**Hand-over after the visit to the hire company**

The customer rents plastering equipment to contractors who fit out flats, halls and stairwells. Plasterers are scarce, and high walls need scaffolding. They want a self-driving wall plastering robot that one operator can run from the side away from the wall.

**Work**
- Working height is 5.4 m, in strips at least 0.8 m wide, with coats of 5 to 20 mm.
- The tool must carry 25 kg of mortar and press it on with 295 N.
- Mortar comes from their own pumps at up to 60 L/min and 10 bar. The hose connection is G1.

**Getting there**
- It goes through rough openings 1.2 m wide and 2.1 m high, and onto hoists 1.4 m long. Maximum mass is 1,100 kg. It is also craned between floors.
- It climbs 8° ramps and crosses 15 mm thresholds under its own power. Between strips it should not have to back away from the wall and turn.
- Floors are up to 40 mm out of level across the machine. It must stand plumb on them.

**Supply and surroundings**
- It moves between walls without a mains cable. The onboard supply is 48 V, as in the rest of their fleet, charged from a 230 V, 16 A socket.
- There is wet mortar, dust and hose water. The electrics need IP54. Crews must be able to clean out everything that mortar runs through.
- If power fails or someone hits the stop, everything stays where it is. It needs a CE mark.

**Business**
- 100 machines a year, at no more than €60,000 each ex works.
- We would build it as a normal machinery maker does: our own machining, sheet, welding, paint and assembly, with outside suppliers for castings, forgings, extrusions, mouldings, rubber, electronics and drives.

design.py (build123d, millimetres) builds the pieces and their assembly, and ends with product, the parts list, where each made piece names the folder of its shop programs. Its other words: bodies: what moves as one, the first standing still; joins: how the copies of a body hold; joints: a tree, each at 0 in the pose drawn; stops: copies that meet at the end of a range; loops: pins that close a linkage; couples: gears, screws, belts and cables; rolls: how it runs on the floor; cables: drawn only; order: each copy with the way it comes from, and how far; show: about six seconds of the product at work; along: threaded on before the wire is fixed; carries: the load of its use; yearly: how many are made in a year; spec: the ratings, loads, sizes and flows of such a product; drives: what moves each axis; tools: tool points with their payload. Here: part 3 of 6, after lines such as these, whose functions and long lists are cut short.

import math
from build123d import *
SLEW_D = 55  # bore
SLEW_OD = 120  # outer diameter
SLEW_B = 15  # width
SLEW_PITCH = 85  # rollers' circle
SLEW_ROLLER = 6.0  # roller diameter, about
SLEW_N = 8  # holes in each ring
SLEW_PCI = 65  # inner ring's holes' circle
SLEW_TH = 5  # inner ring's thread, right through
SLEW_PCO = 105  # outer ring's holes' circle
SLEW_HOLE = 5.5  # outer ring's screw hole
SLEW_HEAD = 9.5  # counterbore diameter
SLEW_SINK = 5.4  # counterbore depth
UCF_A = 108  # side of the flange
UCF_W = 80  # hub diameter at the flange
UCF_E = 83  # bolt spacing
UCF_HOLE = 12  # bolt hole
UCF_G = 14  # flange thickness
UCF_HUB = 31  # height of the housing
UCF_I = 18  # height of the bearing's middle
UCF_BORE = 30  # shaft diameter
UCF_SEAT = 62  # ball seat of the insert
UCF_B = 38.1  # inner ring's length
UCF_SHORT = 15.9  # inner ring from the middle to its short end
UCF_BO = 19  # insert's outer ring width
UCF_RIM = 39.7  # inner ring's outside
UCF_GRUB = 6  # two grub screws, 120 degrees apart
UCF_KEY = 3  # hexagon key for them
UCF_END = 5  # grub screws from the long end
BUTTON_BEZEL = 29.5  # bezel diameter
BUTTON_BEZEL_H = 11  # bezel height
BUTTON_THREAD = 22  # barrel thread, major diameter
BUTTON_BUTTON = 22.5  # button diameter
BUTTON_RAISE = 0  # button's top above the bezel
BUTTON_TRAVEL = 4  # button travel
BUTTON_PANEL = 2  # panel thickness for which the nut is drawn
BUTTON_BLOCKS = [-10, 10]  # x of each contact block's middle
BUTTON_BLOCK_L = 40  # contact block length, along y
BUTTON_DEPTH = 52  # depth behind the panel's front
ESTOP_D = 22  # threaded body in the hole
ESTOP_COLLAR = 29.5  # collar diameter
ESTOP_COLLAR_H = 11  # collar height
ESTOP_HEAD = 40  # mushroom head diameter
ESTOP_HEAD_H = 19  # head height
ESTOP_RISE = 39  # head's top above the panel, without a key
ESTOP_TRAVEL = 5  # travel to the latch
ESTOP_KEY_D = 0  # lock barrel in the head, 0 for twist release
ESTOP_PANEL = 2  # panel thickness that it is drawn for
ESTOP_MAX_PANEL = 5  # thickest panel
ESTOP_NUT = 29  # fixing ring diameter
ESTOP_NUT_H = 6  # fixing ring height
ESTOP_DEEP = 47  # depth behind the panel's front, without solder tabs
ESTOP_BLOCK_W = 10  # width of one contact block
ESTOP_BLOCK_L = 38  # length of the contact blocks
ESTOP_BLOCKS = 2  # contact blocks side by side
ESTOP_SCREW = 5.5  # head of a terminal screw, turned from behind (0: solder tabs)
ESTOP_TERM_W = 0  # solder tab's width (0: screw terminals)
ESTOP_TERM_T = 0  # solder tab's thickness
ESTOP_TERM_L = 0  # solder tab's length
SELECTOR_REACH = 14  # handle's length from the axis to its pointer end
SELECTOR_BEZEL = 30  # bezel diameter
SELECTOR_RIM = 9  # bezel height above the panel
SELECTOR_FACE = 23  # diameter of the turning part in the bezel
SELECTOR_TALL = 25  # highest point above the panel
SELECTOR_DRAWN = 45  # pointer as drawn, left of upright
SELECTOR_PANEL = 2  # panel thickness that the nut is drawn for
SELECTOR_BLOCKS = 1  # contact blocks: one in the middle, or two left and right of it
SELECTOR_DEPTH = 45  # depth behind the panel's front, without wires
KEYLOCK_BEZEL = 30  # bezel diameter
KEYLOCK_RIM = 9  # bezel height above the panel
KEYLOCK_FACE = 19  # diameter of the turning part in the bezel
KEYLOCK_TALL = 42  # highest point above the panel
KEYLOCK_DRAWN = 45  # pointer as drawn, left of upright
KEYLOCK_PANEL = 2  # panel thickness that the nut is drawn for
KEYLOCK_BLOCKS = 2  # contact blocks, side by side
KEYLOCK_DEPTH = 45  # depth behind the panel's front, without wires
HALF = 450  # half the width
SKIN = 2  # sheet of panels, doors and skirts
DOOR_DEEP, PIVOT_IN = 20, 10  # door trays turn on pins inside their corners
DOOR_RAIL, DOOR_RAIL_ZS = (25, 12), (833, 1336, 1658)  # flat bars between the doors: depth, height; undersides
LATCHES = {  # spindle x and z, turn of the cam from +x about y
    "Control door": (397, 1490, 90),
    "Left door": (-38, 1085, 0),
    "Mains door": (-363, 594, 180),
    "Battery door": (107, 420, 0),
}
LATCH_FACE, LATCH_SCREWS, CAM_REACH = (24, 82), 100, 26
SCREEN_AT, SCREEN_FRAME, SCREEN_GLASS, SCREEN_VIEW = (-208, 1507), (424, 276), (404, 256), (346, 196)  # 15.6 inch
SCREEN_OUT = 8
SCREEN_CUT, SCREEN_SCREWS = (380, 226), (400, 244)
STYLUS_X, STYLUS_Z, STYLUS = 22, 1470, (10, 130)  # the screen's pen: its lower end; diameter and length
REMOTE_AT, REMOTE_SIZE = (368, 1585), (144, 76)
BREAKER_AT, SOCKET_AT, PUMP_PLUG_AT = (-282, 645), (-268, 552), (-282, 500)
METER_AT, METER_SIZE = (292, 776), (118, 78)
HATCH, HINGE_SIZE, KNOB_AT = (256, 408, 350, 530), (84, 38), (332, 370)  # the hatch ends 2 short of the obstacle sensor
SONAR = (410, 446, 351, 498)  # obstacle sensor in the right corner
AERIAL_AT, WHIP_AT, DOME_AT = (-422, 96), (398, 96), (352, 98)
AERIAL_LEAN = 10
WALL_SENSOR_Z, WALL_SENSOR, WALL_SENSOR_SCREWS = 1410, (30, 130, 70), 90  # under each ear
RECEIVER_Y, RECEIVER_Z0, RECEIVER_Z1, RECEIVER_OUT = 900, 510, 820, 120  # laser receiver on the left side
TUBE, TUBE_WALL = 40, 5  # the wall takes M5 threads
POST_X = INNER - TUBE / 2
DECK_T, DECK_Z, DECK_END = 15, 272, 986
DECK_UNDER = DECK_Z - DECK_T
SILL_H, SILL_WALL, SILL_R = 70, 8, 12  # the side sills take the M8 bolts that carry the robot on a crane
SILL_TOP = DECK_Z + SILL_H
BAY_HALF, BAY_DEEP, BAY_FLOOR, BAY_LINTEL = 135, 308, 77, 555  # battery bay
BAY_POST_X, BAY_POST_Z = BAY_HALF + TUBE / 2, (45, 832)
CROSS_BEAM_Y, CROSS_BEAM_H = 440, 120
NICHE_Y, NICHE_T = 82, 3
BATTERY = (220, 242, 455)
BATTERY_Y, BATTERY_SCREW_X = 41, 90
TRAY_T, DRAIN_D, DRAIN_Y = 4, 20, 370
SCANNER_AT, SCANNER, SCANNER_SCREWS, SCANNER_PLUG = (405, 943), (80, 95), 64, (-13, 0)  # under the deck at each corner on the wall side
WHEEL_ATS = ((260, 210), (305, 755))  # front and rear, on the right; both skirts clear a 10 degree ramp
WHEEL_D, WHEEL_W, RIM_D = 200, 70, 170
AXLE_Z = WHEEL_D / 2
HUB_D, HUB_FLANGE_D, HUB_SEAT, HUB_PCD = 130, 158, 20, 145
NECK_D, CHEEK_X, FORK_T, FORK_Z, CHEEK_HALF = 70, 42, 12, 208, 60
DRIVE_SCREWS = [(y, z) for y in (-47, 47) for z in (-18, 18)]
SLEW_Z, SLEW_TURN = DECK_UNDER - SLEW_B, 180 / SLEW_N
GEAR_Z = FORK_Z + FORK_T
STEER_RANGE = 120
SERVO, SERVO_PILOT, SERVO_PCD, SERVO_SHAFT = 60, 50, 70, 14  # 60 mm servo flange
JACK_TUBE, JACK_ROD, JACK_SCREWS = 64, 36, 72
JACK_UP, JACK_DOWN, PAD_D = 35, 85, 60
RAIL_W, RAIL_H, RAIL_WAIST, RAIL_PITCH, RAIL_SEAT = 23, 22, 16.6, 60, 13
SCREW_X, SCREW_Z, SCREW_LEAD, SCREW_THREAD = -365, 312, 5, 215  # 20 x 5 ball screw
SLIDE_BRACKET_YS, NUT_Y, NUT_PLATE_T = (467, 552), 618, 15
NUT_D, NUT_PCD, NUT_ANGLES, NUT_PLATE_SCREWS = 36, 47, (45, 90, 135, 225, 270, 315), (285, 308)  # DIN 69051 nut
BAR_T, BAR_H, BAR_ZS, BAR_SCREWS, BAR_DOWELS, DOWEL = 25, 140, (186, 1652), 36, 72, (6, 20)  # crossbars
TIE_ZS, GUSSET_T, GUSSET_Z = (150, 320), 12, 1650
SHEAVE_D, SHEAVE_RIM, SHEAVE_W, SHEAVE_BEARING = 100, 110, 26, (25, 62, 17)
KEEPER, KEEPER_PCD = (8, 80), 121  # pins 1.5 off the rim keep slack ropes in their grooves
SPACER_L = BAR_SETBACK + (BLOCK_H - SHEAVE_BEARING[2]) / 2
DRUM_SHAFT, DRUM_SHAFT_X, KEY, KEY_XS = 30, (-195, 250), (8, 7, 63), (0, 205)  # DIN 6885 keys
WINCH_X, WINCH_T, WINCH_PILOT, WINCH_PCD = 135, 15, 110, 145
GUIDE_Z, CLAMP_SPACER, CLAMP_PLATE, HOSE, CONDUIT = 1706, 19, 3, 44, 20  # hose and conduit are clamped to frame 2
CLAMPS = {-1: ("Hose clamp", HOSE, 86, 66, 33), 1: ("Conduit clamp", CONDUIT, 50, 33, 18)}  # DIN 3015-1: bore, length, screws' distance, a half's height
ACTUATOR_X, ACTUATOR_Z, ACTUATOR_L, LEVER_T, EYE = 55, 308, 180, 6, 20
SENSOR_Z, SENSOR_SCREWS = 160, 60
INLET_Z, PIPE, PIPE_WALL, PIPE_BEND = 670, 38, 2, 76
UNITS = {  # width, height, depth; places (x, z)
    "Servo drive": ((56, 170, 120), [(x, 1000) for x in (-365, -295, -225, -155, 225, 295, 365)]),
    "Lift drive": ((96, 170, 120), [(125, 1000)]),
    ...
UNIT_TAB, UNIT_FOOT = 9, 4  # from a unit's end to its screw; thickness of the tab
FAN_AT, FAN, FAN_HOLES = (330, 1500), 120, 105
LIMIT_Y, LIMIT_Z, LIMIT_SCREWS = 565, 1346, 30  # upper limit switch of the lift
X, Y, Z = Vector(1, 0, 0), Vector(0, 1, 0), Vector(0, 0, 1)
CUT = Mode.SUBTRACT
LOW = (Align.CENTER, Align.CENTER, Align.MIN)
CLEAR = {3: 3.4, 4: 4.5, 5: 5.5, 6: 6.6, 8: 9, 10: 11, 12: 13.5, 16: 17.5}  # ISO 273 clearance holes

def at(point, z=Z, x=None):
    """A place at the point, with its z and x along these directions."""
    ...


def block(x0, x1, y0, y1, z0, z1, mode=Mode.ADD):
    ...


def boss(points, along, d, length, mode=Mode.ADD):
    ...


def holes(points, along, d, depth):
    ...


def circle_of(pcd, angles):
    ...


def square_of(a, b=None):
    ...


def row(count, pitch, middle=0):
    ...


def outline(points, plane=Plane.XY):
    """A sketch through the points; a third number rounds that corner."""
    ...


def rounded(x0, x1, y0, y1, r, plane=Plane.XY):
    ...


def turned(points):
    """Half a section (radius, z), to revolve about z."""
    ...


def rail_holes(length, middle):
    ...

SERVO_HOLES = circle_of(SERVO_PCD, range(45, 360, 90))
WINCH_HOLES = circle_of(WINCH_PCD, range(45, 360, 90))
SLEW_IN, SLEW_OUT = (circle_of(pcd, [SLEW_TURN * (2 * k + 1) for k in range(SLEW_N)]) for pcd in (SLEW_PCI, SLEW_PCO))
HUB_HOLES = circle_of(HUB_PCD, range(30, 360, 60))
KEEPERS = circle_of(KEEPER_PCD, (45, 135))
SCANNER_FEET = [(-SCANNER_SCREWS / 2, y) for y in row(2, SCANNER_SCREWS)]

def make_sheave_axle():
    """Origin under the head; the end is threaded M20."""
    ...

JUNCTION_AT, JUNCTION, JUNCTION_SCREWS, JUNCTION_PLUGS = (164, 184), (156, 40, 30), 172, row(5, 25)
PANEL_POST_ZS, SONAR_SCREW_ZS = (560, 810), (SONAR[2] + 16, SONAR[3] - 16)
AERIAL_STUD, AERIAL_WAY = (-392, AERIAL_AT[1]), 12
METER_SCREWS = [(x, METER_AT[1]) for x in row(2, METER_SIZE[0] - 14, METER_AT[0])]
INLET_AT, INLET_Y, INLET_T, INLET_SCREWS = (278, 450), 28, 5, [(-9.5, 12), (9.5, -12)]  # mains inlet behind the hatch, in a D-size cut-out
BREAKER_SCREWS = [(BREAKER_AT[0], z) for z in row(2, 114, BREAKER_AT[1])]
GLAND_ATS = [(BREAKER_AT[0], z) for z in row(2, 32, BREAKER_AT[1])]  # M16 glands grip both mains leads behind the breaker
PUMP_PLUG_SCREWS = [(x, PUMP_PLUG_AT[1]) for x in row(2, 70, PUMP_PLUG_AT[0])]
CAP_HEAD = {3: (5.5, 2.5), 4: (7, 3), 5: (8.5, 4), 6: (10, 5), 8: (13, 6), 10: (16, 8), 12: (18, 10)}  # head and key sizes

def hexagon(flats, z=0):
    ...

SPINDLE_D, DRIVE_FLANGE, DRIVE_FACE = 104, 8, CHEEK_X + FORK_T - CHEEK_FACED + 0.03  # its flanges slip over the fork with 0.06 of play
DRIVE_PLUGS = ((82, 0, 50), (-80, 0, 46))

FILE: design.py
def make_wheel_drive():
    """Motor and planetary gearing lie in the spindle; encoder and terminals are on +x, the brake on -x."""
    face = DRIVE_FACE
    back = face + DRIVE_FLANGE
    with BuildPart() as drive:
        for s, high in ((1, 40), (-1, 27)):
            extrude(rounded(-56, 56, -high, high, 8, Plane.YZ.offset(s * face)), amount=s * DRIVE_FLANGE)
            extrude(outline([(s * face, high), (s * (face + 1), high), (s * face, high - 1)], Plane.XZ), amount=56, both=True, mode=CUT)  # lead-in
        boss([(0.5 - CHEEK_X, 0, 0)], X, SPINDLE_D, 2 * CHEEK_X - 1)
        boss([(-face - 1, 0, 0)], X, NECK_D, 2 * face + 2)
        extrude(rounded(-38, 38, -38, 38, 10, Plane.YZ.offset(back)), amount=34)
        boss([(-face - 1, 0, 0)], -X, 76, 40)  # brake
        for x, y, z in DRIVE_PLUGS:
            boss([(x, y, 30)], Z, 20 if x > 0 else 14, z - 30)
        holes([(x, y, z) for x in (face, -back) for y, z in DRIVE_SCREWS], X, CLEAR[6], DRIVE_FLANGE)
    return drive.part


def make_wheel_hub():
    """The gearing's turning ring; the axle along z."""
    with BuildPart() as hub:
        bore, r, w = SPINDLE_D / 2 + 0.1, HUB_D / 2 - 0.02, WHEEL_W / 2
        revolve(turned([(bore, -w), (r, -w), (r, HUB_SEAT), (HUB_FLANGE_D / 2, HUB_SEAT), (HUB_FLANGE_D / 2, HUB_SEAT + 8), (r, HUB_SEAT + 8), (r, w), (bore, w)]), Axis.Z)
        holes([(u, v, HUB_SEAT) for u, v in HUB_HOLES], Z, CLEAR[6], 8)
    return hub.part


def make_tyre():
    r, w = WHEEL_D / 2, WHEEL_W / 2
    with BuildPart() as tyre:
        revolve(turned([(RIM_D / 2 - 0.045, -w), (r, -w, 7), (r, w, 7), (RIM_D / 2 - 0.045, w)]), Axis.Z)
    return tyre.part


def make_servo(size, pilot, spots, screw, shaft, gearbox, motor):
    """Flange on z = 0; above it gearbox, motor with brake, and encoder. The socket is on +x."""
    half, top = size / 2, 8 + gearbox + motor
    with BuildPart() as servo:
        extrude(rounded(-half, half, -half, half, 4), amount=8)
        boss([(0, 0, -3)], Z, pilot - 0.04, 3)
        boss([(0, 0, 8)], Z, size - 4, gearbox + motor + 18)
        extrude(rounded(-half, half, -half, half, 4, Plane.XY.offset(8 + gearbox)), amount=motor)
        block(half - 2, half + 14, -10, 10, top - 26, top - 4)
        holes(spots, Z, CLEAR[screw], 8)
        holes([(u * k, v * k, 8) for u, v in spots for k in (1, 1.14)], Z, CAP_HEAD[screw][0] + 2, top + 20)  # key ways to the screws
        holes([(0, 0, -3)], Z, shaft + 0.2, 33)
    return servo.part


def make_servo_shaft(d, length, key=0):
    wide, high = (5, 2) if d > 12 else (3, 1.2)  # DIN 6885
    with BuildPart() as shaft:
        revolve(turned([(0, 29.9), (d / 2 - 0.005, 29.9), (d / 2 - 0.005, 0.5 - length), (d / 2 - 0.5, -length), (0, -length)]), Axis.Z)
        if key:
            block(0, d / 2 + high, 0.01 - wide / 2, wide / 2 - 0.01, 3 - length, 3 + key - length)
    return shaft.part


JACK_LOW, PISTON_Z, PAD_H = -202, -95, 22


def make_jack_case():
    """Flange on z = 0: guide tube with wiper below; screw housing, gearbox and motor above."""
    with BuildPart() as case:
        boss([(0, 0, JACK_LOW)], Z, JACK_TUBE, -JACK_LOW)
        extrude(rounded(-45, 45, -45, 45, 8), amount=14)
        extrude(rounded(-32, 32, -32, 32, 16), amount=190)
        boss([(0, 0, 190)], Z, 56, 210)
        extrude(rounded(-30, 30, -30, 30, 10, Plane.XY.offset(250)), amount=132)
        block(28, 44, -10, 10, 356, 378)
        holes(square_of(JACK_SCREWS), Z, CLEAR[8], 14)
        holes([(0, 0, JACK_LOW)], Z, JACK_ROD + 0.1, 30)
        holes([(0, 0, PISTON_Z - JACK_DOWN)], Z, 50, JACK_DOWN + 30 + JACK_UP)
    return case.part


def make_jack_rod():
    low = PAD_H - DECK_Z
    with BuildPart() as rod:
        boss([(0, 0, low)], Z, JACK_ROD, PISTON_Z - low)
        boss([(0, 0, PISTON_Z)], Z, 49.9, 30)  # ball nut
        holes([(0, 0, low)], Z, 16, 32)
    return rod.part


def make_jack_pad():
    with BuildPart() as pad:
        revolve(turned([(0, 0), (PAD_D / 2, 0), (PAD_D / 2, 8), (14, 14), (8, 14), (8, PAD_H + 25), (0, PAD_H + 25)]), Axis.Z)
        extrude(hexagon(24, 14), amount=PAD_H - 14)
    return pad.part


SCREW_Y0, SCREW_JOURNAL = SLIDE_BRACKET_YS[0] + 37, SLIDE_BRACKET_YS[1] + 25  # its drive end and its shoulder


def make_ball_screw():
    """Origin on the shoulder."""
    end = SCREW_Y0 - SCREW_JOURNAL
    with BuildPart() as screw:
        revolve(turned([(0, end), (6, end), (6, end + 20), (7.5, end + 20), (7.5, 0), (10, 0), (10, SCREW_THREAD), (0, SCREW_THREAD)]), Axis.Z)
    return screw.part


def make_ball_nut():
    with BuildPart() as nut:
        boss([(0, 0, -10)], Z, 58, 10)
        for s in (-1, 1):
            block(s * 22, s * 30, -30, 30, -10, 0, CUT)
        boss([(0, 0, 0)], Z, NUT_D, 41)
        holes([(0, 0, -10)], Z, 20, 51)
        holes(circle_of(NUT_PCD, NUT_ANGLES), -Z, CLEAR[6], 10)
    return nut.part


def make_support_housing():
    with BuildPart() as housing:
        extrude(rounded(-30, 30, -30, 30, 5), amount=12, dir=-Z)
        boss([(0, 0, 0)], Z, SERVO_PILOT - 0.04, 25)
        holes([(0, 0, -12)], Z, 26.2, 37)
        holes(SERVO_HOLES, -Z, CLEAR[5], 12)
    return housing.part


def make_support_inner():
    """Inner rings of the angular contact pair, and the lock nut."""
    with BuildPart() as inner:
        revolve(turned([(7.5, -23), (15, -23), (15, -12.5), (13, -12.5), (13, 25), (7.5, 25)]), Axis.Z)
    return inner.part


def make_coupling():
    with BuildPart() as coupling:
        revolve(turned([(SERVO_SHAFT / 2, 0), (17, 0), (17, 14), (14, 14), (14, 26), (17, 26), (17, 40), (6, 40), (6, 18), (SERVO_SHAFT / 2, 18)]), Axis.Z)
    return coupling.part


WINCH_PLUG = (85, 0, 372)


def make_winch_case():
    """Right-angle gearbox on x = 0, its motor standing on top."""
    with BuildPart() as case:
        extrude(rounded(-65, 65, -65, 65, 8, Plane.YZ), amount=14)
        boss([(-5, 0, 0)], X, WINCH_PILOT, 5)
        boss([(14, 0, 0)], X, 118, 136)
        boss([(85, 0, 0)], Z, 84, 100)
        extrude(rounded(20, 150, -65, 65, 20, Plane.XY.offset(100)), amount=225)
        boss([(85, 0, 325)], Z, 104, 32)
        boss([(WINCH_PLUG[0] + u, 0, 357) for u in (-22, 22)], Z, 28, WINCH_PLUG[2] - 357)
        holes([(0, u, v) for u, v in WINCH_HOLES], X, CLEAR[8], 14)
        holes([(-5, 0, 0)], X, 48.2, 115)
        holes([(71.9, 0, 0)], X, 92.2, 26.2)
    return case.part


def make_winch_output():
    with BuildPart() as output:
        Cylinder(24, 114, align=LOW)
        boss([(0, 0, 77)], Z, 92, 26)  # its wheel
        holes([(0, 0, 0)], Z, DRUM_SHAFT, 114)
        block(0, DRUM_SHAFT / 2 + 3.3, -KEY[0] / 2, KEY[0] / 2, 0, 114, CUT)
    return output.part


def make_actuator_case():
    """Origin on the upper pin; the rod points down."""
    with BuildPart() as case:
        extrude(rounded(-9, 9, -14, 9, 4, Plane.YZ), amount=EYE / 2, both=True)
        extrude(rounded(-19, 58, -19.5, 19.5, 17, Plane.XY.offset(-43)), amount=30)
        boss([(0, 0, -43)], -Z, 33, 93)
        boss([(38, 0, -43)], -Z, 37, 58)
        holes([(-EYE / 2, 0, 0)], X, 6.1, EYE)
        holes([(0, 0, -136)], Z, EYE + 0.1, 76)
    return case.part


def make_actuator_rod():
    """Origin on the lower pin."""
    with BuildPart() as rod:
        boss([(0, 0, -9)], Z, EYE, ACTUATOR_L - 76)
        holes([(-EYE / 2, 0, 0)], X, 6.1, EYE)
    return rod.part


# ================================================================ bought electrics; z or -y points out of the panel
def make_unit(name):
    """A housed unit with a screw tab at each end; drives and supplies have fins and a row of sockets."""
    (w, h, d), _ = UNITS[name]
    with BuildPart() as unit:
        extrude(rounded(-w / 2, w / 2, -h / 2, h / 2, 3, Plane.XZ), amount=d)
        extrude(rounded(-14, 14, -h / 2 - 2 * UNIT_TAB, h / 2 + 2 * UNIT_TAB, 3, Plane.XZ), amount=UNIT_FOOT)
        holes([(0, 0, z) for z in row(2, h + 2 * UNIT_TAB)], -Y, CLEAR[4], UNIT_FOOT)
        if h >= 150:
            with Locations(*[(x, -d, h / 5) for x in row(int(w // 14), 12)]):
                Box(5, 16, h / 2, mode=CUT)
        with Locations(*[(x, -d, -h / 4) for x in row(int(w // 26), 24)]):
            Box(18, 12, h / 4)
    return unit.part


def make_tabbed_box(w, d, h, screws, screw):
    """A small sealed housing on z = 0, with a tab at each end of x."""
    with BuildPart() as box:
        extrude(rounded(-w / 2, w / 2, -d / 2, d / 2, 4), amount=h)
        extrude(rounded(-screws / 2 - 6, screws / 2 + 6, -8, 8, 3), amount=3)
        holes([(x, 0, 0) for x in row(2, screws)], Z, CLEAR[screw], 3)
    return box.part


def make_junction_box():
    """Five M12 sockets, drawn with their angled plugs."""
    long, wide, high = JUNCTION
    with BuildPart() as box:
        add(make_tabbed_box(long, wide, high, JUNCTION_SCREWS, 4))
        boss([(x, 0, high) for x in JUNCTION_PLUGS], Z, 15, 26)
    return box.part


def make_mortar_camera():
    """Reaches over the plate's top edge, and looks down on the roll of mortar; origin on the plate's back, between its screws."""
    with BuildPart() as camera:
        block(-38, 38, -3, 0, -8, 38)
        extrude(rounded(-12, 38, 36, 66, 3, Plane.YZ), amount=46, both=True)
        holes([(x, 22, 36) for x in (-30, 0, 30)], Z, 14, 2)
        holes([(x, 0, 0) for x in row(2, SENSOR_SCREWS)], -Y, CLEAR[3], 3)
    return camera.part


def make_head_receiver():
    """Stands above plate and cheek, where a laser plane along the wall meets it; origin as for the camera."""
    with BuildPart() as receiver:
        block(-38, 38, -3, 0, -8, 38)
        extrude(rounded(-34, 0, 36, 80, 4, Plane.YZ), amount=23, both=True)
        holes([(x, 0, 0) for x in row(2, SENSOR_SCREWS)], -Y, CLEAR[3], 3)
    return receiver.part


def make_load_pin():
    """Takes the place of the first sheave's axle, and has its sizes; the socket is on its head."""
    with BuildPart() as pin:
        add(make_sheave_axle())
        boss([(0, 0, -4)], Z, 24, 8)
        boss([(0, 0, 4)], Z, 14, 16)
    return pin.part


def make_scanner():
    """Hangs under the deck, its socket through it; origin on the deck's underside."""
    wide, high = SCANNER
    with BuildPart() as scanner:
        extrude(rounded(-wide / 2, wide / 2, -wide / 2, wide / 2, 6), amount=50, dir=-Z)
        revolve(turned([(0, -50), (33, -50), (28, -high), (0, -high)]), Axis.Z)  # its window
        holes(SCANNER_FEET, -Z, CLEAR[5], 8)
        holes([(x, y, -8) for x, y in SCANNER_FEET], -Z, 10, 42)
        boss([SCANNER_PLUG], Z, 15, DECK_T + 20)
    return scanner.part


def make_limit_switch():
    """Reaches round the gusset's edge, looks at frame 1's side across 5 mm, and loses it 14 mm before the top of the lift; origin between its screws."""
    with BuildPart() as switch:
        block(0, 3, -22, 85, -9, 9)
        block(-GUSSET_T, 6, 41, 85, -9, 9)
        holes([(0, y, 0) for y in row(2, LIMIT_SCREWS)], X, CLEAR[4], 3)
    return switch.part


def make_wall_sensor():
    """Measures the distance to the wall; origin on the rear post's back."""
    wide, long, high = WALL_SENSOR
    with BuildPart() as sensor:
        extrude(rounded(-wide / 2, wide / 2, -high / 2, high / 2, 4, Plane.XZ), amount=long, dir=Y)
        extrude(rounded(-9, 9, -WALL_SENSOR_SCREWS / 2 - 7, WALL_SENSOR_SCREWS / 2 + 7, 3, Plane.XZ), amount=4, dir=Y)
        holes([(0, long, z) for z in (-14, 14)], -Y, 18, 2)
        holes([(0, 0, z) for z in row(2, WALL_SENSOR_SCREWS)], Y, CLEAR[5], 4)
    return sensor.part


def make_stylus():
    d, long = STYLUS
    with BuildPart() as stylus:
        revolve(turned([(0, 0), (1.5, 0), (d / 2, 14), (d / 2, long, 3), (0, long)]), Axis.Z)
    return stylus.part


def make_stylus_holder():
    """Origin under the pen's tip."""
    with BuildPart() as holder:
        extrude(rounded(-8, 8, -8, 8, 2, Plane.XY.offset(-3)), amount=62)
        holes([(0, 0, 0)], Z, STYLUS[0] + 1, 59)
    return holder.part


def make_fan():
    with BuildPart() as fan:
        extrude(rounded(-FAN / 2, FAN / 2, -FAN / 2, FAN / 2, 6), amount=25)
        holes([(0, 0, 0)], Z, FAN - 6, 25)
        boss([(0, 0, 0)], Z, 44, 23)
        with Locations((0, 0, 12)):
            with PolarLocations(40, 7):
                Box(38, 26, 1.5, rotation=(35, 0, 0))
        holes(square_of(FAN_HOLES), Z, CLEAR[4], 25)
    return fan.part


BATTERY_POLES = [(x, 0, 400) for x in (-40, 40)]


def make_battery():
    """Origin under its front face."""
    w, d, h = BATTERY
    with BuildPart() as battery:
        extrude(rounded(-w / 2, w / 2, 0, d, 6), amount=h)
        block(4 - w / 2, w / 2 - 4, -21, 6, 0, 4)
        holes([(x, -10, 0) for x in row(2, 2 * BATTERY_SCREW_X)], Z, CLEAR[8], 4)
        boss(BATTERY_POLES, -Y, 26, 6)
        block(-60, 60, 0, 25, 250, 285, CUT)  # grip
    return battery.part


def make_screen_frame():
    (w, h), (a, b), (c, e) = SCREEN_FRAME, SCREEN_GLASS, SCREEN_CUT
    with BuildPart() as frame:
        extrude(rounded(-w / 2, w / 2, -h / 2, h / 2, 8), amount=SCREEN_OUT)
        chamfer(frame.edges().group_by(Axis.Z)[-1], 6)
        block(2 - c / 2, c / 2 - 2, 2 - e / 2, e / 2 - 2, -44, 0)
        block(-a / 2, a / 2, -b / 2, b / 2, SCREEN_OUT - 2, SCREEN_OUT, CUT)
        holes(square_of(*SCREEN_SCREWS), Z, 4, 5.5)
    return frame.part


def make_screen_bezel():
    with BuildPart() as bezel:
        Box(*SCREEN_GLASS, 3, align=LOW)
        Box(*SCREEN_VIEW, 3, align=LOW, mode=CUT)
        Box(SCREEN_VIEW[0] + 9, SCREEN_VIEW[1] + 9, 2.2, align=LOW, mode=CUT)  # rebate, 1.5 wider all round than the pane
    return bezel.part


def make_screen_glass():
    with BuildPart() as glass:
        Box(SCREEN_VIEW[0] + 6, SCREEN_VIEW[1] + 6, 2, align=LOW)
    return glass.part


def make_control(kind):
    """The head of a 22 mm fitting."""
    profile = {
        "socket": [(21, 0), (21, 22, 3), (0, 22)],
        "lamp": [(32, 0), (32, 10), (26, 10), (26, 26, 12), (0, 26)],
        "knob": [(15, 0), (15, 9), (13, 11), (13, 27, 2), (0, 27)],
    }[kind]
    with BuildPart() as control:
        revolve(turned([(0, -14), (11, -14), (11, 0), *profile]), Axis.Z)
    return control.part


def make_key_tag():
    with BuildPart() as tag:
        revolve(turned([(0, 0), (14, 0, 3), (14, 8, 3), (0, 8)]), Axis.Z)
    return tag.part


def make_earth_lug():
    with BuildPart() as lug:
        extrude(rounded(-5, 14, -5, 5, 4), amount=1)
        boss([(12, 0, 3)], X, 6, 10)
        holes([(0, 0, 0)], Z, 5.3, 1)
    return lug.part

def make_weld_stud(d, length):
    foot = d / 2 + 0.75
    with BuildPart() as stud:
        revolve(turned([(0, 0), (foot, 0), (foot, 0.8), (d / 2, 0.8), (d / 2, length), (0, length)]), Axis.Z)
    return stud.part


def make_gland():
    with BuildPart() as gland:
        revolve(turned([(0, -8), (8, -8), (8, 0), (7.6, 0), (7.6, 5.5), (10.6, 5.5), (10.6, 19), (7.6, 25), (0, 25)]), Axis.Z)
        extrude(hexagon(19), amount=3.5)
        holes([(0, 0, -8)], Z, 9, 33)
    return gland.part


def make_grommet(hole, way, t):
    """Push-in type: a flange in front, a tapered barb behind the sheet."""
    bore, neck, lip = way / 2, hole / 2, hole / 2 + 2
    with BuildPart() as grommet:
        revolve(turned([(bore, -3, 1), (lip, -3, 1), (lip, 0), (neck, 0), (neck, t), (neck + 0.7, t), (neck - 1, t + 4), (bore, t + 4)]), Axis.Z)
    return grommet.part


def make_drain_plug():
    """Push-in rubber valve, put in from above; its lips, drawn shut, let water out. Origin on the tray's floor."""
    r, t = DRAIN_D / 2, TRAY_T
    with BuildPart() as plug:
        revolve(turned([(0, -t - 10), (4, -t - 10), (r - 1, -t - 4), (r + 0.7, -t), (r, -t), (r, 0), (r + 3, 0), (r + 3, 1.5), (r - 4, 1.5), (r - 4, -t - 5), (0, -t - 9)]), Axis.Z)
    return plug.part


def make_clamp_half(side):
    """Drawn shut on what it grips; its back on z = 0."""
    _, bore, long, pitch, high = CLAMPS[side]
    with BuildPart() as half:
        extrude(rounded(-long / 2, long / 2, -15, 15, 4), amount=high)
        holes([(0, -15, high)], Y, bore, 30)
        holes([(x, 0, 0) for x in row(2, pitch)], Z, 7, high)
    return half.part


def make_clamp_plate(side):
    _, _, long, pitch, _ = CLAMPS[side]
    with BuildPart() as plate:
        extrude(rounded(-long / 2, long / 2, -15, 15, 4), amount=CLAMP_PLATE)
        holes([(x, 0, 0) for x in row(2, pitch)], Z, 7, CLAMP_PLATE)
    return plate.part


def make_hose_coupling():
    """Clamped on the pipe's end, where its origin lies; the hose is swaged into it."""
    r, hose = PIPE / 2, HOSE / 2
    with BuildPart() as coupling:
        revolve(turned([(r, -36), (r + 5, -36), (r + 5, -12), (hose + 4, -10), (hose + 4, 10), (hose + 0.2, 10), (hose + 0.2, 3), (16, 3), (16, 0), (r, 0)]), Axis.Z)
    return coupling.part


def make_contact_block():
    """The ring nut of a control, with its contacts or terminals."""
    with BuildPart() as contacts:
        boss([(0, 0, -SKIN)], -Z, 30, 14)
        block(-15, 15, -18, 18, -32, -16)
        holes([(0, 0, -SKIN)], -Z, 22, 14)
    return contacts.part


def make_remote():
    """Origin where it stands in its holder."""
    w, h = REMOTE_SIZE
    right = [(43, 0), (50, -26, 9), (w / 2, -22, 9), (w / 2 - 6, h - 14, 20), (30, h - 10, 6)]
    with BuildPart() as remote:
        extrude(outline(right + [(-p[0], *p[1:]) for p in right[::-1]], Plane.XZ), amount=29, dir=-Y)
        boss([(x, -29, z) for x, z in ((-22, 32), (22, 32))], -Y, 18, 12)  # sticks
        boss([(48 + u, -29, 42 + v) for u, v in circle_of(20, range(0, 360, 90))], -Y, 8, 3)
        block(-59, -37, -32, -29, 38, 46)
        block(-52, -44, -32, -29, 31, 53)
    return remote.part


def make_meter():
    w, h = METER_SIZE
    with BuildPart() as meter:
        extrude(rounded(-w / 2, w / 2, -h / 2, h / 2, 8), amount=10)
        block(-43, 43, -29, 29, -24, 0)
        block(-42, 42, -26, 26, 9, 10, CUT)
        holes([(x - METER_AT[0], 0, 0) for x, _ in METER_SCREWS], Z, CLEAR[4], 10)
    return meter.part


def make_breaker():
    with BuildPart() as breaker:
        extrude(rounded(-28, 28, -49, 49, 3), amount=26)
        extrude(rounded(-9, 9, -63, 63, 3), amount=3)
        block(-22, 22, -22, 22, 26, 31)
        block(-16, 16, -16, -8, 31, 38)
        holes([(0, z - BREAKER_AT[1], 0) for _, z in BREAKER_SCREWS], Z, CLEAR[4], 3)
        holes([(0, z - BREAKER_AT[1], 0) for _, z in GLAND_ATS], Z, 16, 10)
    return breaker.part


def make_pump_plug():
    with BuildPart() as plug:
        extrude(rounded(-41, 41, -22, 22, 6), amount=3)
        extrude(rounded(-28, 28, -20, 20, 8), amount=34)
        block(-33, 33, -20, -14, 14, 26)  # locking lever
        holes([(x - PUMP_PLUG_AT[0], 0, 0) for x, _ in PUMP_PLUG_SCREWS], Z, CLEAR[4], 3)
    return plug.part


def make_mains_inlet():
    """D-size flange, 26 x 31."""
    with BuildPart() as inlet:
        extrude(rounded(-13, 13, -15.5, 15.5, 3), amount=3)
        boss([(0, 0, -28)], Z, 23.6, 34)
        holes([(0, 0, -12)], Z, 20, 18)
        boss([(u, v, -12) for u, v in circle_of(11, (30, 150, 270))], Z, 3, 12)
        holes(INLET_SCREWS, Z, CLEAR[3], 3)
        holes([(u, v, 3) for u, v in INLET_SCREWS], Z, 6.4, 3)
    return inlet.part


def make_sonar():
    x0, x1, z0, z1 = SONAR
    spots = [(0, z - (z0 + z1) / 2) for z in SONAR_SCREW_ZS]
    with BuildPart() as sonar:
        extrude(rounded((x0 - x1) / 2, (x1 - x0) / 2, (z0 - z1) / 2, (z1 - z0) / 2, 3), amount=22)
        extrude(rounded(-10, 10, -26, 26, 9, Plane.XY.offset(12)), amount=10, mode=CUT)
        holes(spots, Z, CLEAR[5], 22)
    return sonar.part


def make_receiver():
    """Laser receiver on its arm; origin on the post's outer face."""
    reach, low = HALF + RECEIVER_OUT - POST_X - 15, RECEIVER_Z0 - RECEIVER_Z1 + 45
    with BuildPart() as receiver:
        block(-5, 0, -15, 15, -36, 44)
        boss([(-5, 0, 0)], -X, 30, reach - 5)
        boss([(45 - reach, 0, 0)], -X, 38, 45)
        block(-66, -30, 8, 44, -40, 14)
        extrude(rounded(-84, -34, 12, 50, 8, Plane.XY.offset(low)), amount=-low - 36)
        holes([(0, 0, z) for z in row(2, 50)], -X, CLEAR[5], 5)
    return receiver.part


def make_aerial():
    """Origin on its stud."""
    x, lean = AERIAL_AT[0] - AERIAL_STUD[0], Z.rotate(Axis.Y, AERIAL_LEAN)
    with BuildPart() as aerial:
        extrude(rounded(x - 24, 12, -22, 22, 10), amount=20)
        boss([(0, 0, 0)], -Z, 12, 14)
        boss([(x, 0, 14)], lean, 16, 128)
        boss([(0, 8, 20)], Z, 7, 78)
    return aerial.part


def make_whip():
    with BuildPart() as whip:
        revolve(turned([(0, -14), (6, -14), (6, 0), (14, 0), (14, 22), (6, 30), (4, 72), (1.2, 72), (1.2, 150), (0, 150)]), Axis.Z)
    return whip.part


def make_dome():
    with BuildPart() as dome:
        revolve(turned([(0, -14), (6, -14), (6, 0), (24, 0), (24, 24, 16), (0, 24)]), Axis.Z)
    return dome.part


def make_latch_body():
    """Goes into the door from behind; origin on the door's face."""
    w, h = LATCH_FACE
    with BuildPart() as body:
        extrude(rounded(-w / 2, w / 2, -h / 2, h / 2, 5, Plane.XZ.offset(4)), amount=21, dir=Y)
        extrude(rounded(-15, 15, -LATCH_SCREWS / 2 - 6, LATCH_SCREWS / 2 + 6, 4, Plane.XZ.offset(-SKIN)), amount=4, dir=Y)
        holes([(0, -4, 0)], Y, 12.2, 21)
        holes([(0, SKIN, z) for z in row(2, LATCH_SCREWS)], Y, 4, 4)
    return body.part


def make_latch_handle():
    with BuildPart() as handle:
        boss([(0, -8, 0)], Y, 12, DOOR_RAIL[0] + 8)
        extrude(rounded(-8, 8, -36, 9, 6, Plane.XZ.offset(4.3)), amount=6)
        boss([(0, 17.1, 0)], Y, 16, 1.5)  # retaining ring
        holes([(0, DOOR_RAIL[0], 0)], -Y, 5, 10)
    return handle.part


def make_latch_cam():
    with BuildPart() as cam:
        extrude(rounded(-8, CAM_REACH, -8, 8, 4, Plane.XZ), amount=3, dir=Y)
        holes([(0, 0, 0)], Y, CLEAR[5], 3)
    return cam.part


def make_magnet(d, high):
    with BuildPart() as magnet:
        revolve(turned([(0, -5), (2.5, -5), (2.5, 0), (d / 2, 0), (d / 2, high), (0, high)]), Axis.Z)
    return magnet.part


def make_hinge_leaf(side):
    """side 1 is the fixed leaf, with the pin; origin on the panel's face."""
    (w, h), knuckle = HINGE_SIZE, (0, -3, 0)
    spans = [(-w / 2, -14.2), (14.2, w / 2)] if side > 0 else [(-14, 14)]
    with BuildPart() as leaf:
        block(-w / 2, w / 2, -2, 0, side * 3.3, side * h / 2)
        for a, b in spans:
            boss([Vector(knuckle) + X * a], X, 6, b - a)
            block(a, b, -2, 0, side * 1, side * 4)
        boss([Vector(knuckle) - X * w / 2], X, 3 if side > 0 else 3.1, w, Mode.ADD if side > 0 else CUT)
        holes([(x, 0, side * 12) for x in row(3, 30)], -Y, CLEAR[4], 2)
    return leaf.part


def make_knob():
    with BuildPart() as knob:
        revolve(turned([(0, -6), (2, -6), (2, 0), (5, 0), (5, 5), (9, 7), (9, 13, 2), (0, 13)]), Axis.Z)
    return knob.part


# ================================================================ bought bearings and controls
def make_slew_outer_ring():
    p, h, c = SLEW_PITCH / 2, SLEW_ROLLER * 0.707, SLEW_B / 2
    with BuildPart() as ring:
        with BuildSketch(Plane.XZ):
            with BuildLine():  # the V is the rollers' track
                Polyline((p + 0.25, 0), (SLEW_OD / 2, 0), (SLEW_OD / 2, SLEW_B), (p + 0.25, SLEW_B), (p + 0.25, c + h), (p + 0.25 + h, c), (p + 0.25, c - h), close=True)
            make_face()
        revolve(axis=Axis.Z)
        chamfer(ring.edges().filter_by(GeomType.CIRCLE).group_by(SortBy.RADIUS)[-1], SLEW_B * 0.05)
        with Locations((0, 0, SLEW_B)):
            with PolarLocations(SLEW_PCO / 2, SLEW_N):
                CounterBoreHole(SLEW_HOLE / 2, SLEW_HEAD / 2, SLEW_SINK)
    return ring.part


def make_slew_inner_ring():
    p, h, c = SLEW_PITCH / 2, SLEW_ROLLER * 0.707, SLEW_B / 2
    with BuildPart() as ring:
        with BuildSketch(Plane.XZ):
            with BuildLine():
                Polyline((SLEW_D / 2, 0), (p - 0.25, 0), (p - 0.25, c - h), (p, c - h), (p + h, c), (p, c + h), (p - 0.25, c + h), (p - 0.25, SLEW_B), (SLEW_D / 2, SLEW_B), close=True)
            make_face()
        revolve(axis=Axis.Z)
        chamfer(ring.edges().filter_by(GeomType.CIRCLE).group_by(SortBy.RADIUS)[0], SLEW_B * 0.05)
        with PolarLocations(SLEW_PCI / 2, SLEW_N):
            Cylinder(SLEW_TH / 2, 2 * SLEW_B, mode=Mode.SUBTRACT)  # tapped through
    return ring.part


def make_ucf_housing():
    with BuildPart() as housing:
        with BuildSketch():
            RectangleRounded(UCF_A, UCF_A, (UCF_A - UCF_E) / 2)
        extrude(amount=UCF_G)
        fillet(housing.edges().group_by(Axis.Z)[-1], 1.5)
        with Locations((0, 0, UCF_G)):
            Cone(UCF_W / 2 - 0.5, 0.46 * UCF_W, UCF_HUB - UCF_G, align=(Align.CENTER, Align.CENTER, Align.MIN))
        with Locations(Pos(0, 0, (UCF_G + UCF_HUB) / 2 + 1) * Rot(0, 0, -90) * Rot(0, 90, 0)):  # the grease nipple
            Cylinder(3.5, UCF_W / 2 + 4, align=(Align.CENTER, Align.CENTER, Align.MIN))
            Cylinder(2.2, UCF_W / 2 + 8, align=(Align.CENTER, Align.CENTER, Align.MIN))
        with Locations((0, 0, UCF_I)):
            Sphere(UCF_SEAT / 2 + 0.05, mode=Mode.SUBTRACT)  # the insert swivels in this seat
        with Locations((0, 0, UCF_I / 2)):
            Box(UCF_SEAT + 0.1, UCF_BO + 0.6, UCF_I, mode=Mode.SUBTRACT)  # the insert goes in here, turned on edge
        Cylinder(0.42 * UCF_A, 0.7 * UCF_G, mode=Mode.SUBTRACT)  # the back is hollow
        with GridLocations(UCF_E, UCF_E, 2, 2):
            Cylinder(UCF_HOLE / 2, 3 * UCF_G, mode=Mode.SUBTRACT)
    return housing.part


def make_ucf_outer_ring():
    with BuildPart() as ring:
        Sphere(UCF_SEAT / 2)
        Cylinder(UCF_SEAT, UCF_BO, mode=Mode.INTERSECT)
        Cylinder(UCF_RIM / 2 + 0.05, UCF_BO, mode=Mode.SUBTRACT)
        with Locations((0, 0, -UCF_BO / 2), (0, 0, UCF_BO / 2)):
            Cylinder(0.2 * UCF_RIM + 0.3 * UCF_SEAT, 2.4, mode=Mode.SUBTRACT)  # the seals lie a little deep
    return Pos(0, 0, UCF_I) * ring.part


def make_ucf_inner_ring():
    with BuildPart() as ring:
        Cylinder(UCF_RIM / 2, UCF_B, align=(Align.CENTER, Align.CENTER, Align.MIN))
        chamfer(ring.edges().filter_by(GeomType.CIRCLE), 0.6)
        Cylinder(UCF_BORE / 2, 3 * UCF_B, mode=Mode.SUBTRACT)
        for turn in (-100, 20):
            side = Pos(0, 0, UCF_B - UCF_END) * Rot(0, 0, turn) * Pos(UCF_RIM / 2, 0, 0) * Rot(0, 90, 0)
            with Locations(side):
                Cylinder(UCF_GRUB / 2, 1.6, mode=Mode.SUBTRACT)  # a grub screw, just under the surface
            with BuildSketch(Plane(side)):
                RegularPolygon(UCF_KEY / math.sqrt(3), 6)
            extrude(amount=-3, mode=Mode.SUBTRACT)
    return Pos(0, 0, UCF_I - UCF_SHORT) * ring.part


def make_button_barrel():
    with BuildPart() as barrel:
        with Locations((0, 0, BUTTON_BEZEL_H / 2)):
            Cylinder(BUTTON_BEZEL / 2, BUTTON_BEZEL_H)
        chamfer(barrel.edges().sort_by(Axis.Z)[-1], 2.2)
        with Locations((0, 0, -9)):
            Cylinder(BUTTON_THREAD / 2, 18)
        with Locations((0, 0, 1)):
            Cylinder(BUTTON_BUTTON / 2 + 0.15, 20, align=(Align.CENTER, Align.CENTER, Align.MIN), mode=Mode.SUBTRACT)
        with Locations((0, BUTTON_THREAD / 2, -0.8)):
            Box(3, 2.4, 1.6)  # key for the notch in the panel
    return barrel.part


def make_button_button():
    with BuildPart() as button:
        with Locations((0, 0, 1.2 + BUTTON_TRAVEL)):
            Cylinder(BUTTON_BUTTON / 2, BUTTON_BEZEL_H + BUTTON_RAISE - 1.2 - BUTTON_TRAVEL, align=(Align.CENTER, Align.CENTER, Align.MIN))
        fillet(button.edges().sort_by(Axis.Z)[-1], 0.8)
    return button.part


def make_button_nut():
    with BuildPart() as nut:
        with BuildSketch(Plane.XY.offset(-BUTTON_PANEL)):
            Circle(14)
            with PolarLocations(14, 12):
                Circle(1, mode=Mode.SUBTRACT)  # grips for the ring spanner
            Circle(BUTTON_THREAD / 2 + 0.05, mode=Mode.SUBTRACT)
        extrude(amount=-5)
    return nut.part


def make_button_blocks():
    with BuildPart() as blocks:
        with BuildSketch(Plane.XY.offset(-14)):
            RectangleRounded(30, BUTTON_BLOCK_L, 2)  # collar that clips on the barrel
        extrude(amount=-10)
        with Locations((0, 0, -14)):
            Cylinder(BUTTON_THREAD / 2 + 0.05, 8, mode=Mode.SUBTRACT)
        with Locations(*[(x, 0, -12 - BUTTON_DEPTH / 2) for x in BUTTON_BLOCKS]):
            Box(9.6, BUTTON_BLOCK_L - 2, BUTTON_DEPTH - 24)
        with Locations(*[(x, s * (BUTTON_BLOCK_L / 2 - 6), -BUTTON_DEPTH) for x in BUTTON_BLOCKS for s in (-1, 1)]):
            Cylinder(3.3, 8, mode=Mode.SUBTRACT)  # terminal screws
        with Locations(*[(x, s * (BUTTON_BLOCK_L / 2 - 6), -BUTTON_DEPTH + 3) for x in BUTTON_BLOCKS for s in (-1, 1)]):
            Cylinder(2.8, 2.4)
            Box(6, 0.8, 1.2, align=(Align.CENTER, Align.CENTER, Align.MAX), mode=Mode.SUBTRACT)
    return blocks.part


def make_estop_body():
    with BuildPart() as body:
        Cylinder(ESTOP_COLLAR / 2, ESTOP_COLLAR_H, align=(Align.CENTER, Align.CENTER, Align.MIN))
        fillet(body.edges().group_by(Axis.Z)[-1], 1.2)
        Cylinder(ESTOP_D / 2, ESTOP_MAX_PANEL + ESTOP_NUT_H + 2, rotation=(180, 0, 0), align=(Align.CENTER, Align.CENTER, Align.MIN))
        with Locations((0, 0, ESTOP_COLLAR_H)):
            Cylinder(0.41 * ESTOP_D + 0.15, 2 * ESTOP_TRAVEL + 2, mode=Mode.SUBTRACT)  # the head's stem slides here
    return body.part


def make_estop_head():
    with BuildPart() as head:
        with Locations((0, 0, ESTOP_RISE - ESTOP_HEAD_H / 2)):
            Cylinder(ESTOP_HEAD / 2, ESTOP_HEAD_H)
        fillet(head.edges().group_by(Axis.Z)[-1], 0.5 * ESTOP_HEAD_H)
        fillet(head.edges().group_by(Axis.Z)[0], 1.5)
        with Locations((0, 0, ESTOP_COLLAR_H - 0.8)):
            Cylinder(0.41 * ESTOP_D, ESTOP_RISE - ESTOP_COLLAR_H - 2, align=(Align.CENTER, Align.CENTER, Align.MIN))
        if ESTOP_KEY_D:
            with Locations((0, 0, ESTOP_RISE - 1)):
                Cylinder(ESTOP_KEY_D / 2, 5, align=(Align.CENTER, Align.CENTER, Align.MIN))
            with Locations((0, 0, ESTOP_RISE + 4)):
                Box(2, 0.55 * ESTOP_KEY_D, 6, mode=Mode.SUBTRACT)  # keyway
        else:
            with BuildSketch(Plane.XY.offset(ESTOP_RISE)):  # arrows that show the way to turn
                for a in (0, 120, 240):
                    SlotArc(CenterArc((0, 0), 0.19 * ESTOP_HEAD, a, 60), 0.035 * ESTOP_HEAD)
                    with Locations(Location((0.19 * ESTOP_HEAD * math.cos(math.radians(a)), 0.19 * ESTOP_HEAD * math.sin(math.radians(a)), 0), (0, 0, a + 30))):
                        RegularPolygon(0.07 * ESTOP_HEAD, 3)
            extrude(amount=-0.7, mode=Mode.SUBTRACT)
    return head.part


def make_estop_nut():
    with BuildPart() as nut:
        with Locations((0, 0, -ESTOP_PANEL - ESTOP_NUT_H / 2)):
            Cylinder(ESTOP_NUT / 2, ESTOP_NUT_H)
            with PolarLocations(ESTOP_NUT / 2, 12):
                Cylinder(0.05 * ESTOP_NUT, ESTOP_NUT_H, mode=Mode.SUBTRACT)
            Cylinder(ESTOP_D / 2, ESTOP_NUT_H, mode=Mode.SUBTRACT)
    return nut.part


def make_estop_contacts():
    top = -ESTOP_MAX_PANEL - ESTOP_NUT_H - 2
    with BuildPart() as contacts:
        with Locations((0, 0, top - 3)):
            Box(ESTOP_COLLAR, ESTOP_COLLAR, 6)  # coupling on the body's end
        fillet(contacts.edges().filter_by(Axis.Z), 2)
        with Locations((0, 0, (top - 6 - ESTOP_DEEP) / 2)):
            with GridLocations(ESTOP_BLOCK_W, 0, ESTOP_BLOCKS, 1):
                Box(ESTOP_BLOCK_W - 0.3, ESTOP_BLOCK_L, ESTOP_DEEP + top - 6)
        if ESTOP_SCREW:
            with GridLocations(ESTOP_BLOCK_W, ESTOP_BLOCK_L, ESTOP_BLOCKS, 2):
                with Locations((0, 0, 8 - ESTOP_DEEP)):
                    Box(4.5, 12, 4.5, mode=Mode.SUBTRACT)  # the wire goes in at the block's end
            with GridLocations(ESTOP_BLOCK_W, ESTOP_BLOCK_L - 10, ESTOP_BLOCKS, 2):
                with Locations((0, 0, -ESTOP_DEEP)):
                    Cylinder(ESTOP_SCREW / 2 + 0.5, 6, mode=Mode.SUBTRACT)
                with Locations((0, 0, 2.2 - ESTOP_DEEP)):
                    Cylinder(ESTOP_SCREW / 2, 2.4)  # terminal screw, sunk
                with Locations((0, 0, 1 - ESTOP_DEEP)):
                    Box(ESTOP_SCREW, 1, 1.6, mode=Mode.SUBTRACT)
        else:
            with Locations((0, 0, -ESTOP_DEEP - ESTOP_TERM_L / 2)):
                with GridLocations(ESTOP_BLOCK_W, ESTOP_BLOCK_L - 1.6 * ESTOP_TERM_W, ESTOP_BLOCKS, 2):
                    Box(ESTOP_TERM_W, ESTOP_TERM_T, ESTOP_TERM_L)
    return contacts.part


def make_selector_head():
    with BuildPart() as head:
        with Locations((0, 0, SELECTOR_RIM / 2)):
            Cylinder(SELECTOR_BEZEL / 2, SELECTOR_RIM)
        chamfer(head.edges().group_by(Axis.Z)[-1], 1.5)
        with Locations((0, 0, -8)):
            Cylinder(11, 16)  # M22 barrel through the panel
        with Locations((0, 11.5, -0.4 * SELECTOR_PANEL)):
            Box(3, 2.4, 0.8 * SELECTOR_PANEL)  # lug that sits in the hole's notch
        with Locations((0, 0, SELECTOR_RIM / 2 + 1)):
            Cylinder(SELECTOR_FACE / 2 + 0.15, SELECTOR_RIM - 2, mode=Mode.SUBTRACT)  # pocket for the turning part
        with Locations((0, 0, -9)):
            Cylinder(8, 14, mode=Mode.SUBTRACT)
    return head.part


def make_selector_nut():
    with BuildPart() as nut:
        with Locations((0, 0, -SELECTOR_PANEL - 2.5)):
            Cylinder(14.3, 5)
            Cylinder(11, 5, mode=Mode.SUBTRACT)
            with PolarLocations(14.6, 12):
                Cylinder(1.2, 5, mode=Mode.SUBTRACT)  # grips for the ring spanner
    return nut.part


def make_selector_handle():
    with BuildPart() as handle:
        with Locations((0, 0, SELECTOR_RIM / 2 + 1.25)):
            Cylinder(SELECTOR_FACE / 2, SELECTOR_RIM - 1.5)
        with BuildSketch(Plane.XY.offset(SELECTOR_RIM + 0.3)):
            with Locations((0, (SELECTOR_REACH - 13) / 2)):
                RectangleRounded(8, SELECTOR_REACH + 13, 3.5)
        extrude(amount=SELECTOR_TALL - SELECTOR_RIM - 0.3, taper=3)
        fillet(handle.edges().group_by(Axis.Z)[-1], 0.8)
        with Locations((0, SELECTOR_REACH / 2 + 1, SELECTOR_TALL)):
            Box(1.6, SELECTOR_REACH - 5, 1, mode=Mode.SUBTRACT)  # white pointer line
    return handle.part.rotate(Axis.Z, SELECTOR_DRAWN)


def make_selector_contacts():
    deep = SELECTOR_DEPTH - 20
    with BuildPart() as block:
        with Locations((0, 0, -16)):
            Box(30, 34, 8)  # carrier, clamped on the barrel
        with Locations((0, 0, -14)):
            Cylinder(11.05, 4, mode=Mode.SUBTRACT)
        with Locations((0, 0, -20 - deep / 2)):
            with GridLocations(20, 1, SELECTOR_BLOCKS, 1):  # three places, 10 apart; of two blocks the middle stays free
                Box(9.8, 40, deep)
        with Locations((0, 0, -SELECTOR_DEPTH)):
            with GridLocations(20, 30, SELECTOR_BLOCKS, 2):
                Cylinder(3.3, 8, mode=Mode.SUBTRACT)
        with Locations((0, 0, -SELECTOR_DEPTH + 3)):
            with GridLocations(20, 30, SELECTOR_BLOCKS, 2):
                Cylinder(2.9, 2)  # terminal screws
                with Locations((0, 0, -1)):
                    Box(5, 0.8, 1.2, mode=Mode.SUBTRACT)
        with Locations((0, 0, -SELECTOR_DEPTH + 8)):
            with GridLocations(20, 40, SELECTOR_BLOCKS, 2):
                Box(5, 8, 4, mode=Mode.SUBTRACT)  # wire entries
    return block.part


def make_keylock_head():
    with BuildPart() as head:
        with Locations((0, 0, KEYLOCK_RIM / 2)):
            Cylinder(KEYLOCK_BEZEL / 2, KEYLOCK_RIM)
        chamfer(head.edges().group_by(Axis.Z)[-1], 1.5)
        with Locations((0, 0, -8)):
            Cylinder(11, 16)  # M22 barrel through the panel
        with Locations((0, 11.5, -0.4 * KEYLOCK_PANEL)):
            Box(3, 2.4, 0.8 * KEYLOCK_PANEL)  # lug that sits in the hole's notch
        with Locations((0, 0, KEYLOCK_RIM / 2 + 1)):
            Cylinder(KEYLOCK_FACE / 2 + 0.15, KEYLOCK_RIM - 2, mode=Mode.SUBTRACT)  # pocket for the turning part
        with Locations((0, 0, -9)):
            Cylinder(8, 14, mode=Mode.SUBTRACT)
    return head.part


def make_keylock_nut():
    with BuildPart() as nut:
        with Locations((0, 0, -KEYLOCK_PANEL - 2.5)):
            Cylinder(14.3, 5)
            Cylinder(11, 5, mode=Mode.SUBTRACT)
            with PolarLocations(14.6, 12):
                Cylinder(1.2, 5, mode=Mode.SUBTRACT)  # grips for the ring spanner
    return nut.part


def make_keylock_lock():
    with BuildPart() as lock:
        with Locations((0, 0, KEYLOCK_RIM / 2 + 1.75)):
            Cylinder(KEYLOCK_FACE / 2, KEYLOCK_RIM - 0.5)
        chamfer(lock.edges().group_by(Axis.Z)[-1], 0.6)
        with Locations((0, 0, (KEYLOCK_RIM + KEYLOCK_TALL) / 2 - 6)):
            Box(2, 8, KEYLOCK_TALL - KEYLOCK_RIM - 12)  # the key's blade
        with BuildSketch(Plane.YZ):
            with Locations((0, KEYLOCK_TALL - 10)):
                RectangleRounded(24, 20, 7)
            with Locations((0, KEYLOCK_TALL - 5)):
                Circle(2.5, mode=Mode.SUBTRACT)  # for a key ring
        extrude(amount=1, both=True)
    return lock.part.rotate(Axis.Z, KEYLOCK_DRAWN)


def make_keylock_contacts():
    deep = KEYLOCK_DEPTH - 20
    with BuildPart() as block:
        with Locations((0, 0, -16)):
            Box(30, 34, 8)  # carrier, clamped on the barrel
        with Locations((0, 0, -14)):
            Cylinder(11.05, 4, mode=Mode.SUBTRACT)
        with Locations((0, 0, -20 - deep / 2)):
            with GridLocations(20, 1, KEYLOCK_BLOCKS, 1):
                Box(9.8, 40, deep)
        with Locations((0, 0, -KEYLOCK_DEPTH)):
            with GridLocations(20, 30, KEYLOCK_BLOCKS, 2):
                Cylinder(3.3, 8, mode=Mode.SUBTRACT)
        with Locations((0, 0, -KEYLOCK_DEPTH + 3)):
            with GridLocations(20, 30, KEYLOCK_BLOCKS, 2):
                Cylinder(2.9, 2)  # terminal screws
                with Locations((0, 0, -1)):
                    Box(5, 0.8, 1.2, mode=Mode.SUBTRACT)
        with Locations((0, 0, -KEYLOCK_DEPTH + 8)):
            with GridLocations(20, 40, KEYLOCK_BLOCKS, 2):
                Box(5, 8, 4, mode=Mode.SUBTRACT)  # wire entries
    return block.part


# ================================================================ where each copy goes, and in which order
PLACES, BODIES, JOINS, JOINTS, STOPS, COUPLES, DRIVES, ORDER, SHEAVES = {}, {"chassis": []}, [], [], [], [], [], [], []


def fit(piece, place, body="chassis"):
    """Adds a copy of the piece to a body, and gives its name."""
    PLACES.setdefault(piece, []).append(place)
    name = f"{piece}-{len(PLACES[piece])}"
    BODIES.setdefault(body, []).append(name)
    return name


def put(steps, copies, way=None, travel=0, **more):
    step = {"put": [copies] if isinstance(copies, str) else copies, **more}
    steps.append(step if way is None else {**step, "from": way, "travel": travel})
    return copies


def group(steps, name, own, way=None, travel=0, **more):
    steps.append({"group": name, "steps": own})
    put(steps, "@" + name, way, travel, **more)


def screws(steps, piece, points, out, body="chassis", travel=0):
    """Screws whose heads bear at the points and look toward out."""
    return put(steps, [fit(piece, at(p, out), body) for p in points], out, travel or float(piece.rpartition("x")[2]) + 1)


def bolts(steps, piece, points, grip, body="chassis"):
    """M4 screws from the operator's side through thin sheet, with a nut behind; grip is what lies between."""
    heads = screws(steps, piece, points, -Y, body)
    put(steps, [fit("Nut M4", at(Vector(p) + Y * grip, Y), body) for p in points], Y, 6)
    return heads


def weld(steps, piece, place, way, travel, onto, body="chassis"):
    name = put(steps, fit(piece, place, body), way, travel)
    JOINS.extend([name, other, "weld"] for other in onto)
    return name


def joint(name, kind, on, point, axis, span=None, **more):
    JOINTS.append({"name": name, "type": kind, "on": on, "moves": name, "at": point, "axis": axis, **({"range": span} if span else {}), **more})


def drive(name, fixed, moving, rated, peak, speed):
    DRIVES.append({"joint": name, "by": [fixed, moving], "rated": rated, "peak": peak, "speed": speed, "brake": True})


def stop(name, value, a, b):
    STOPS.append({"joint": name, "at": value, "between": [a, b]})


def facing(x, y, z):
    """On an upright panel, looking at the operator."""
    return at((x, y, z), -Y, X)


def mount_rail(piece, place, length, body):
    """A rail and its screws; the place's x runs along it."""
    rail = put(ORDER, fit(piece, place, body), Plane(place).z_dir, 40)
    screws(ORDER, "Screw M6x25", [(place * Pos(x, 0, RAIL_SEAT)).position for x in rail_holes(length, 0)], Plane(place).z_dir, body)
    return rail


def mount_sheave(steps, number, seat, bar, body, axle="Sheave axle"):
    """A sheave on its bearing, axle and spacer, drawn against a bar by a nut. The seat's z points away from the bar, its y to the rope keepers."""
    along = lambda distance: seat * Pos(0, 0, distance)
    name, out, half, own, wheel = f"sheave {number}", Plane(seat).z_dir, SHEAVE_BEARING[2] / 2, [], []
    back = -half - SPACER_L - BAR_T
    put(own, fit(axle, along(half), body))
    sheave = put(wheel, fit("Sheave", seat, name))
    rings = put(wheel, [fit("Bearing outer ring", along(-half), name), fit("Bearing inner ring", along(-half), body)], -out, 25)
    group(own, name + " wheel", wheel, -out, 105)
    put(own, fit("Sheave spacer", along(-half - SPACER_L), body), -out, 85)
    group(steps, name, own, out, 50)
    put(steps, fit("Washer M20", along(back - 3), body), -out, 23)
    put(steps, fit("Nut M20", along(back - 21), body), -out, 20)
    keepers = put(steps, [fit("Rope keeper", seat * Pos(u, v, back), body) for u, v in KEEPERS], out, KEEPER[1] + 2)
    JOINS.extend([[rings[0], sheave, "press"], *[[keeper, bar, "press"] for keeper in keepers]])
    joint(name, "hinge", body, seat.position, out)
    SHEAVES.append((body, Plane(seat)))


def mount_control(steps, front, behind, place, body, gap=0, turns=None):
    """A 22 mm fitting: its head from the front, then nut and contacts from behind; gap is the legend ring under the head."""
    out, raised = Plane(place).z_dir, place * Pos(0, 0, gap)
    head = put(steps, [fit(piece, raised, own) for piece, own in zip(front, (body, turns or body))], out, 20)
    rear = [put(steps, fit(piece, raised if k else place, body), -out, 18) for k, piece in enumerate(behind)]
    if turns:
        JOINS.append([rear[-1], head[0], "press"])  # the contacts clip on
        joint(turns, "hinge", body, place.position, out, [-90, 0], holds_by=head[::-1])


def build_chassis():
    """MIG welded in a jig."""
    steps, sill_z = [], DECK_Z + SILL_H / 2
    deck = put(steps, fit("Deck", Pos(0, 0, DECK_UNDER)))
    beam = weld(steps, "Cross beam", Pos(0, CROSS_BEAM_Y, DECK_UNDER - CROSS_BEAM_H / 2), -Z, 20, [deck])
    posts = [weld(steps, name, Pos(s * BAY_POST_X, SKIN + TUBE / 2, BAY_POST_Z[0]), -Y, 50, [deck]) for s, name in ((-1, "Left bay post"), (1, "Right bay post"))]
    end = weld(steps, "Tray end", Pos(0, CROSS_BEAM_Y - TUBE / 2, BAY_FLOOR), -Z, 100, [beam])
    tray = weld(steps, "Battery tray", Pos(0, 0, BAY_FLOOR), -Z, 200, [deck, beam, end, *posts])
    for x in row(2, 2 * BATTERY_SCREW_X):
        weld(steps, "Weld nut", at((x, BATTERY_Y + 11, BAY_FLOOR - TRAY_T), -Z), -Z, 10, [tray])
    sills = [weld(steps, "Side sill", Pos(s * POST_X, 0, sill_z), Z, 20, [deck]) for s in (-1, 1)]
    fronts = [weld(steps, "Front sill", at((s * (BAY_HALF + TUBE), SKIN + TUBE / 2, sill_z), Z, X * s), -Y, 50, [deck, post, sill]) for s, post, sill in zip((-1, 1), posts, sills)]
    weld(steps, "Door sill", Pos(0, 0, SILL_TOP), Z, 20, fronts[:1])
    weld(steps, "Inlet plate", Pos(INLET_AT[0], INLET_Y, INLET_AT[1]), Z, 20, fronts[1:])
    for z in (BAY_FLOOR - DOOR_RAIL[1], BAY_LINTEL):
        weld(steps, "Bay bar", Pos(0, 0, z), -Y, 50, posts)
    weld(steps, "Inlet niche", Pos(0, NICHE_Y, INLET_Z), Y, 50, posts)
    weld(steps, "Bay strike", Pos(BAY_HALF - 17, DOOR_DEEP, LATCHES["Battery door"][1]), -X, 20, posts[1:])
    group(ORDER, "chassis frame", steps)


def build_wheel(k, sx, rear):
    steer, wheel, out, (x, y) = f"steer {k}", f"wheel {k}", X * sx, WHEEL_ATS[rear]
    base = at((sx * x, y, 0), Z, out)
    spot = lambda u, v, z: (base * Pos(u, v, z)).position
    on_axle = at(spot(0, 0, AXLE_Z), out, Y)
    seat = base * Pos(0, 0, DECK_UNDER) * Rot(180, 0, SLEW_TURN)
    put(ORDER, [fit("Slewing outer ring", seat), fit("Slewing inner ring", seat, steer)], -Z, 20)
    screws(ORDER, "Screw M5x20", [spot(u, v, SLEW_Z + SLEW_SINK) for u, v in SLEW_OUT], -Z)
    put(ORDER, fit("Steering gear", base * Pos(0, 0, GEAR_Z), steer), -Z, 20)
    fork = []
    plate = put(fork, fit("Fork plate", base * Pos(0, 0, FORK_Z), steer))
    for turn in (0, 180):
        weld(fork, "Fork cheek", base * Rot(0, 0, turn) * Pos(CHEEK_X, 0, AXLE_Z), -Z, 20, [plate], steer)
    group(ORDER, f"fork {k}", fork, -Z, 20)
    screws(ORDER, "Screw M5x45", [spot(u, v, FORK_Z) for u, v in SLEW_IN], -Z, steer)
    unit, tyre = [], []
    case, hub = put(unit, [fit("Wheel drive", base * Pos(0, 0, AXLE_Z), steer), fit("Wheel hub", on_axle, wheel)])
    rim = put(tyre, fit("Rim", on_axle, wheel))
    JOINS.append([put(tyre, fit("Tyre", on_axle, wheel), out, 75), rim, "press"])
    group(unit, f"tyre {k}", tyre, -out, 140)
    screws(unit, "Screw M6x20", [(on_axle * Pos(u, v, HUB_SEAT + 8)).position for u, v in HUB_HOLES], out, wheel)
    group(ORDER, wheel, unit, -Z, 140)
    for s in (-1, 1):
        screws(ORDER, "Screw M6x20", [spot(s * (DRIVE_FACE + DRIVE_FLANGE), u, AXLE_Z + v) for u, v in DRIVE_SCREWS], out * s, steer)
    JOINS.append([put(ORDER, fit("Cable apron", base * Pos(0, 0, DECK_Z)), Z, 5), "Deck-1", "glue"])
    joint(steer, "hinge", "chassis", spot(0, 0, SLEW_Z), Z, [-STEER_RANGE, STEER_RANGE])
    joint(wheel, "hinge", steer, spot(0, 0, AXLE_Z), -X)
    drive(wheel, case, hub, 57, 150, 172)  # 1.27 N m x 50 x 0.9
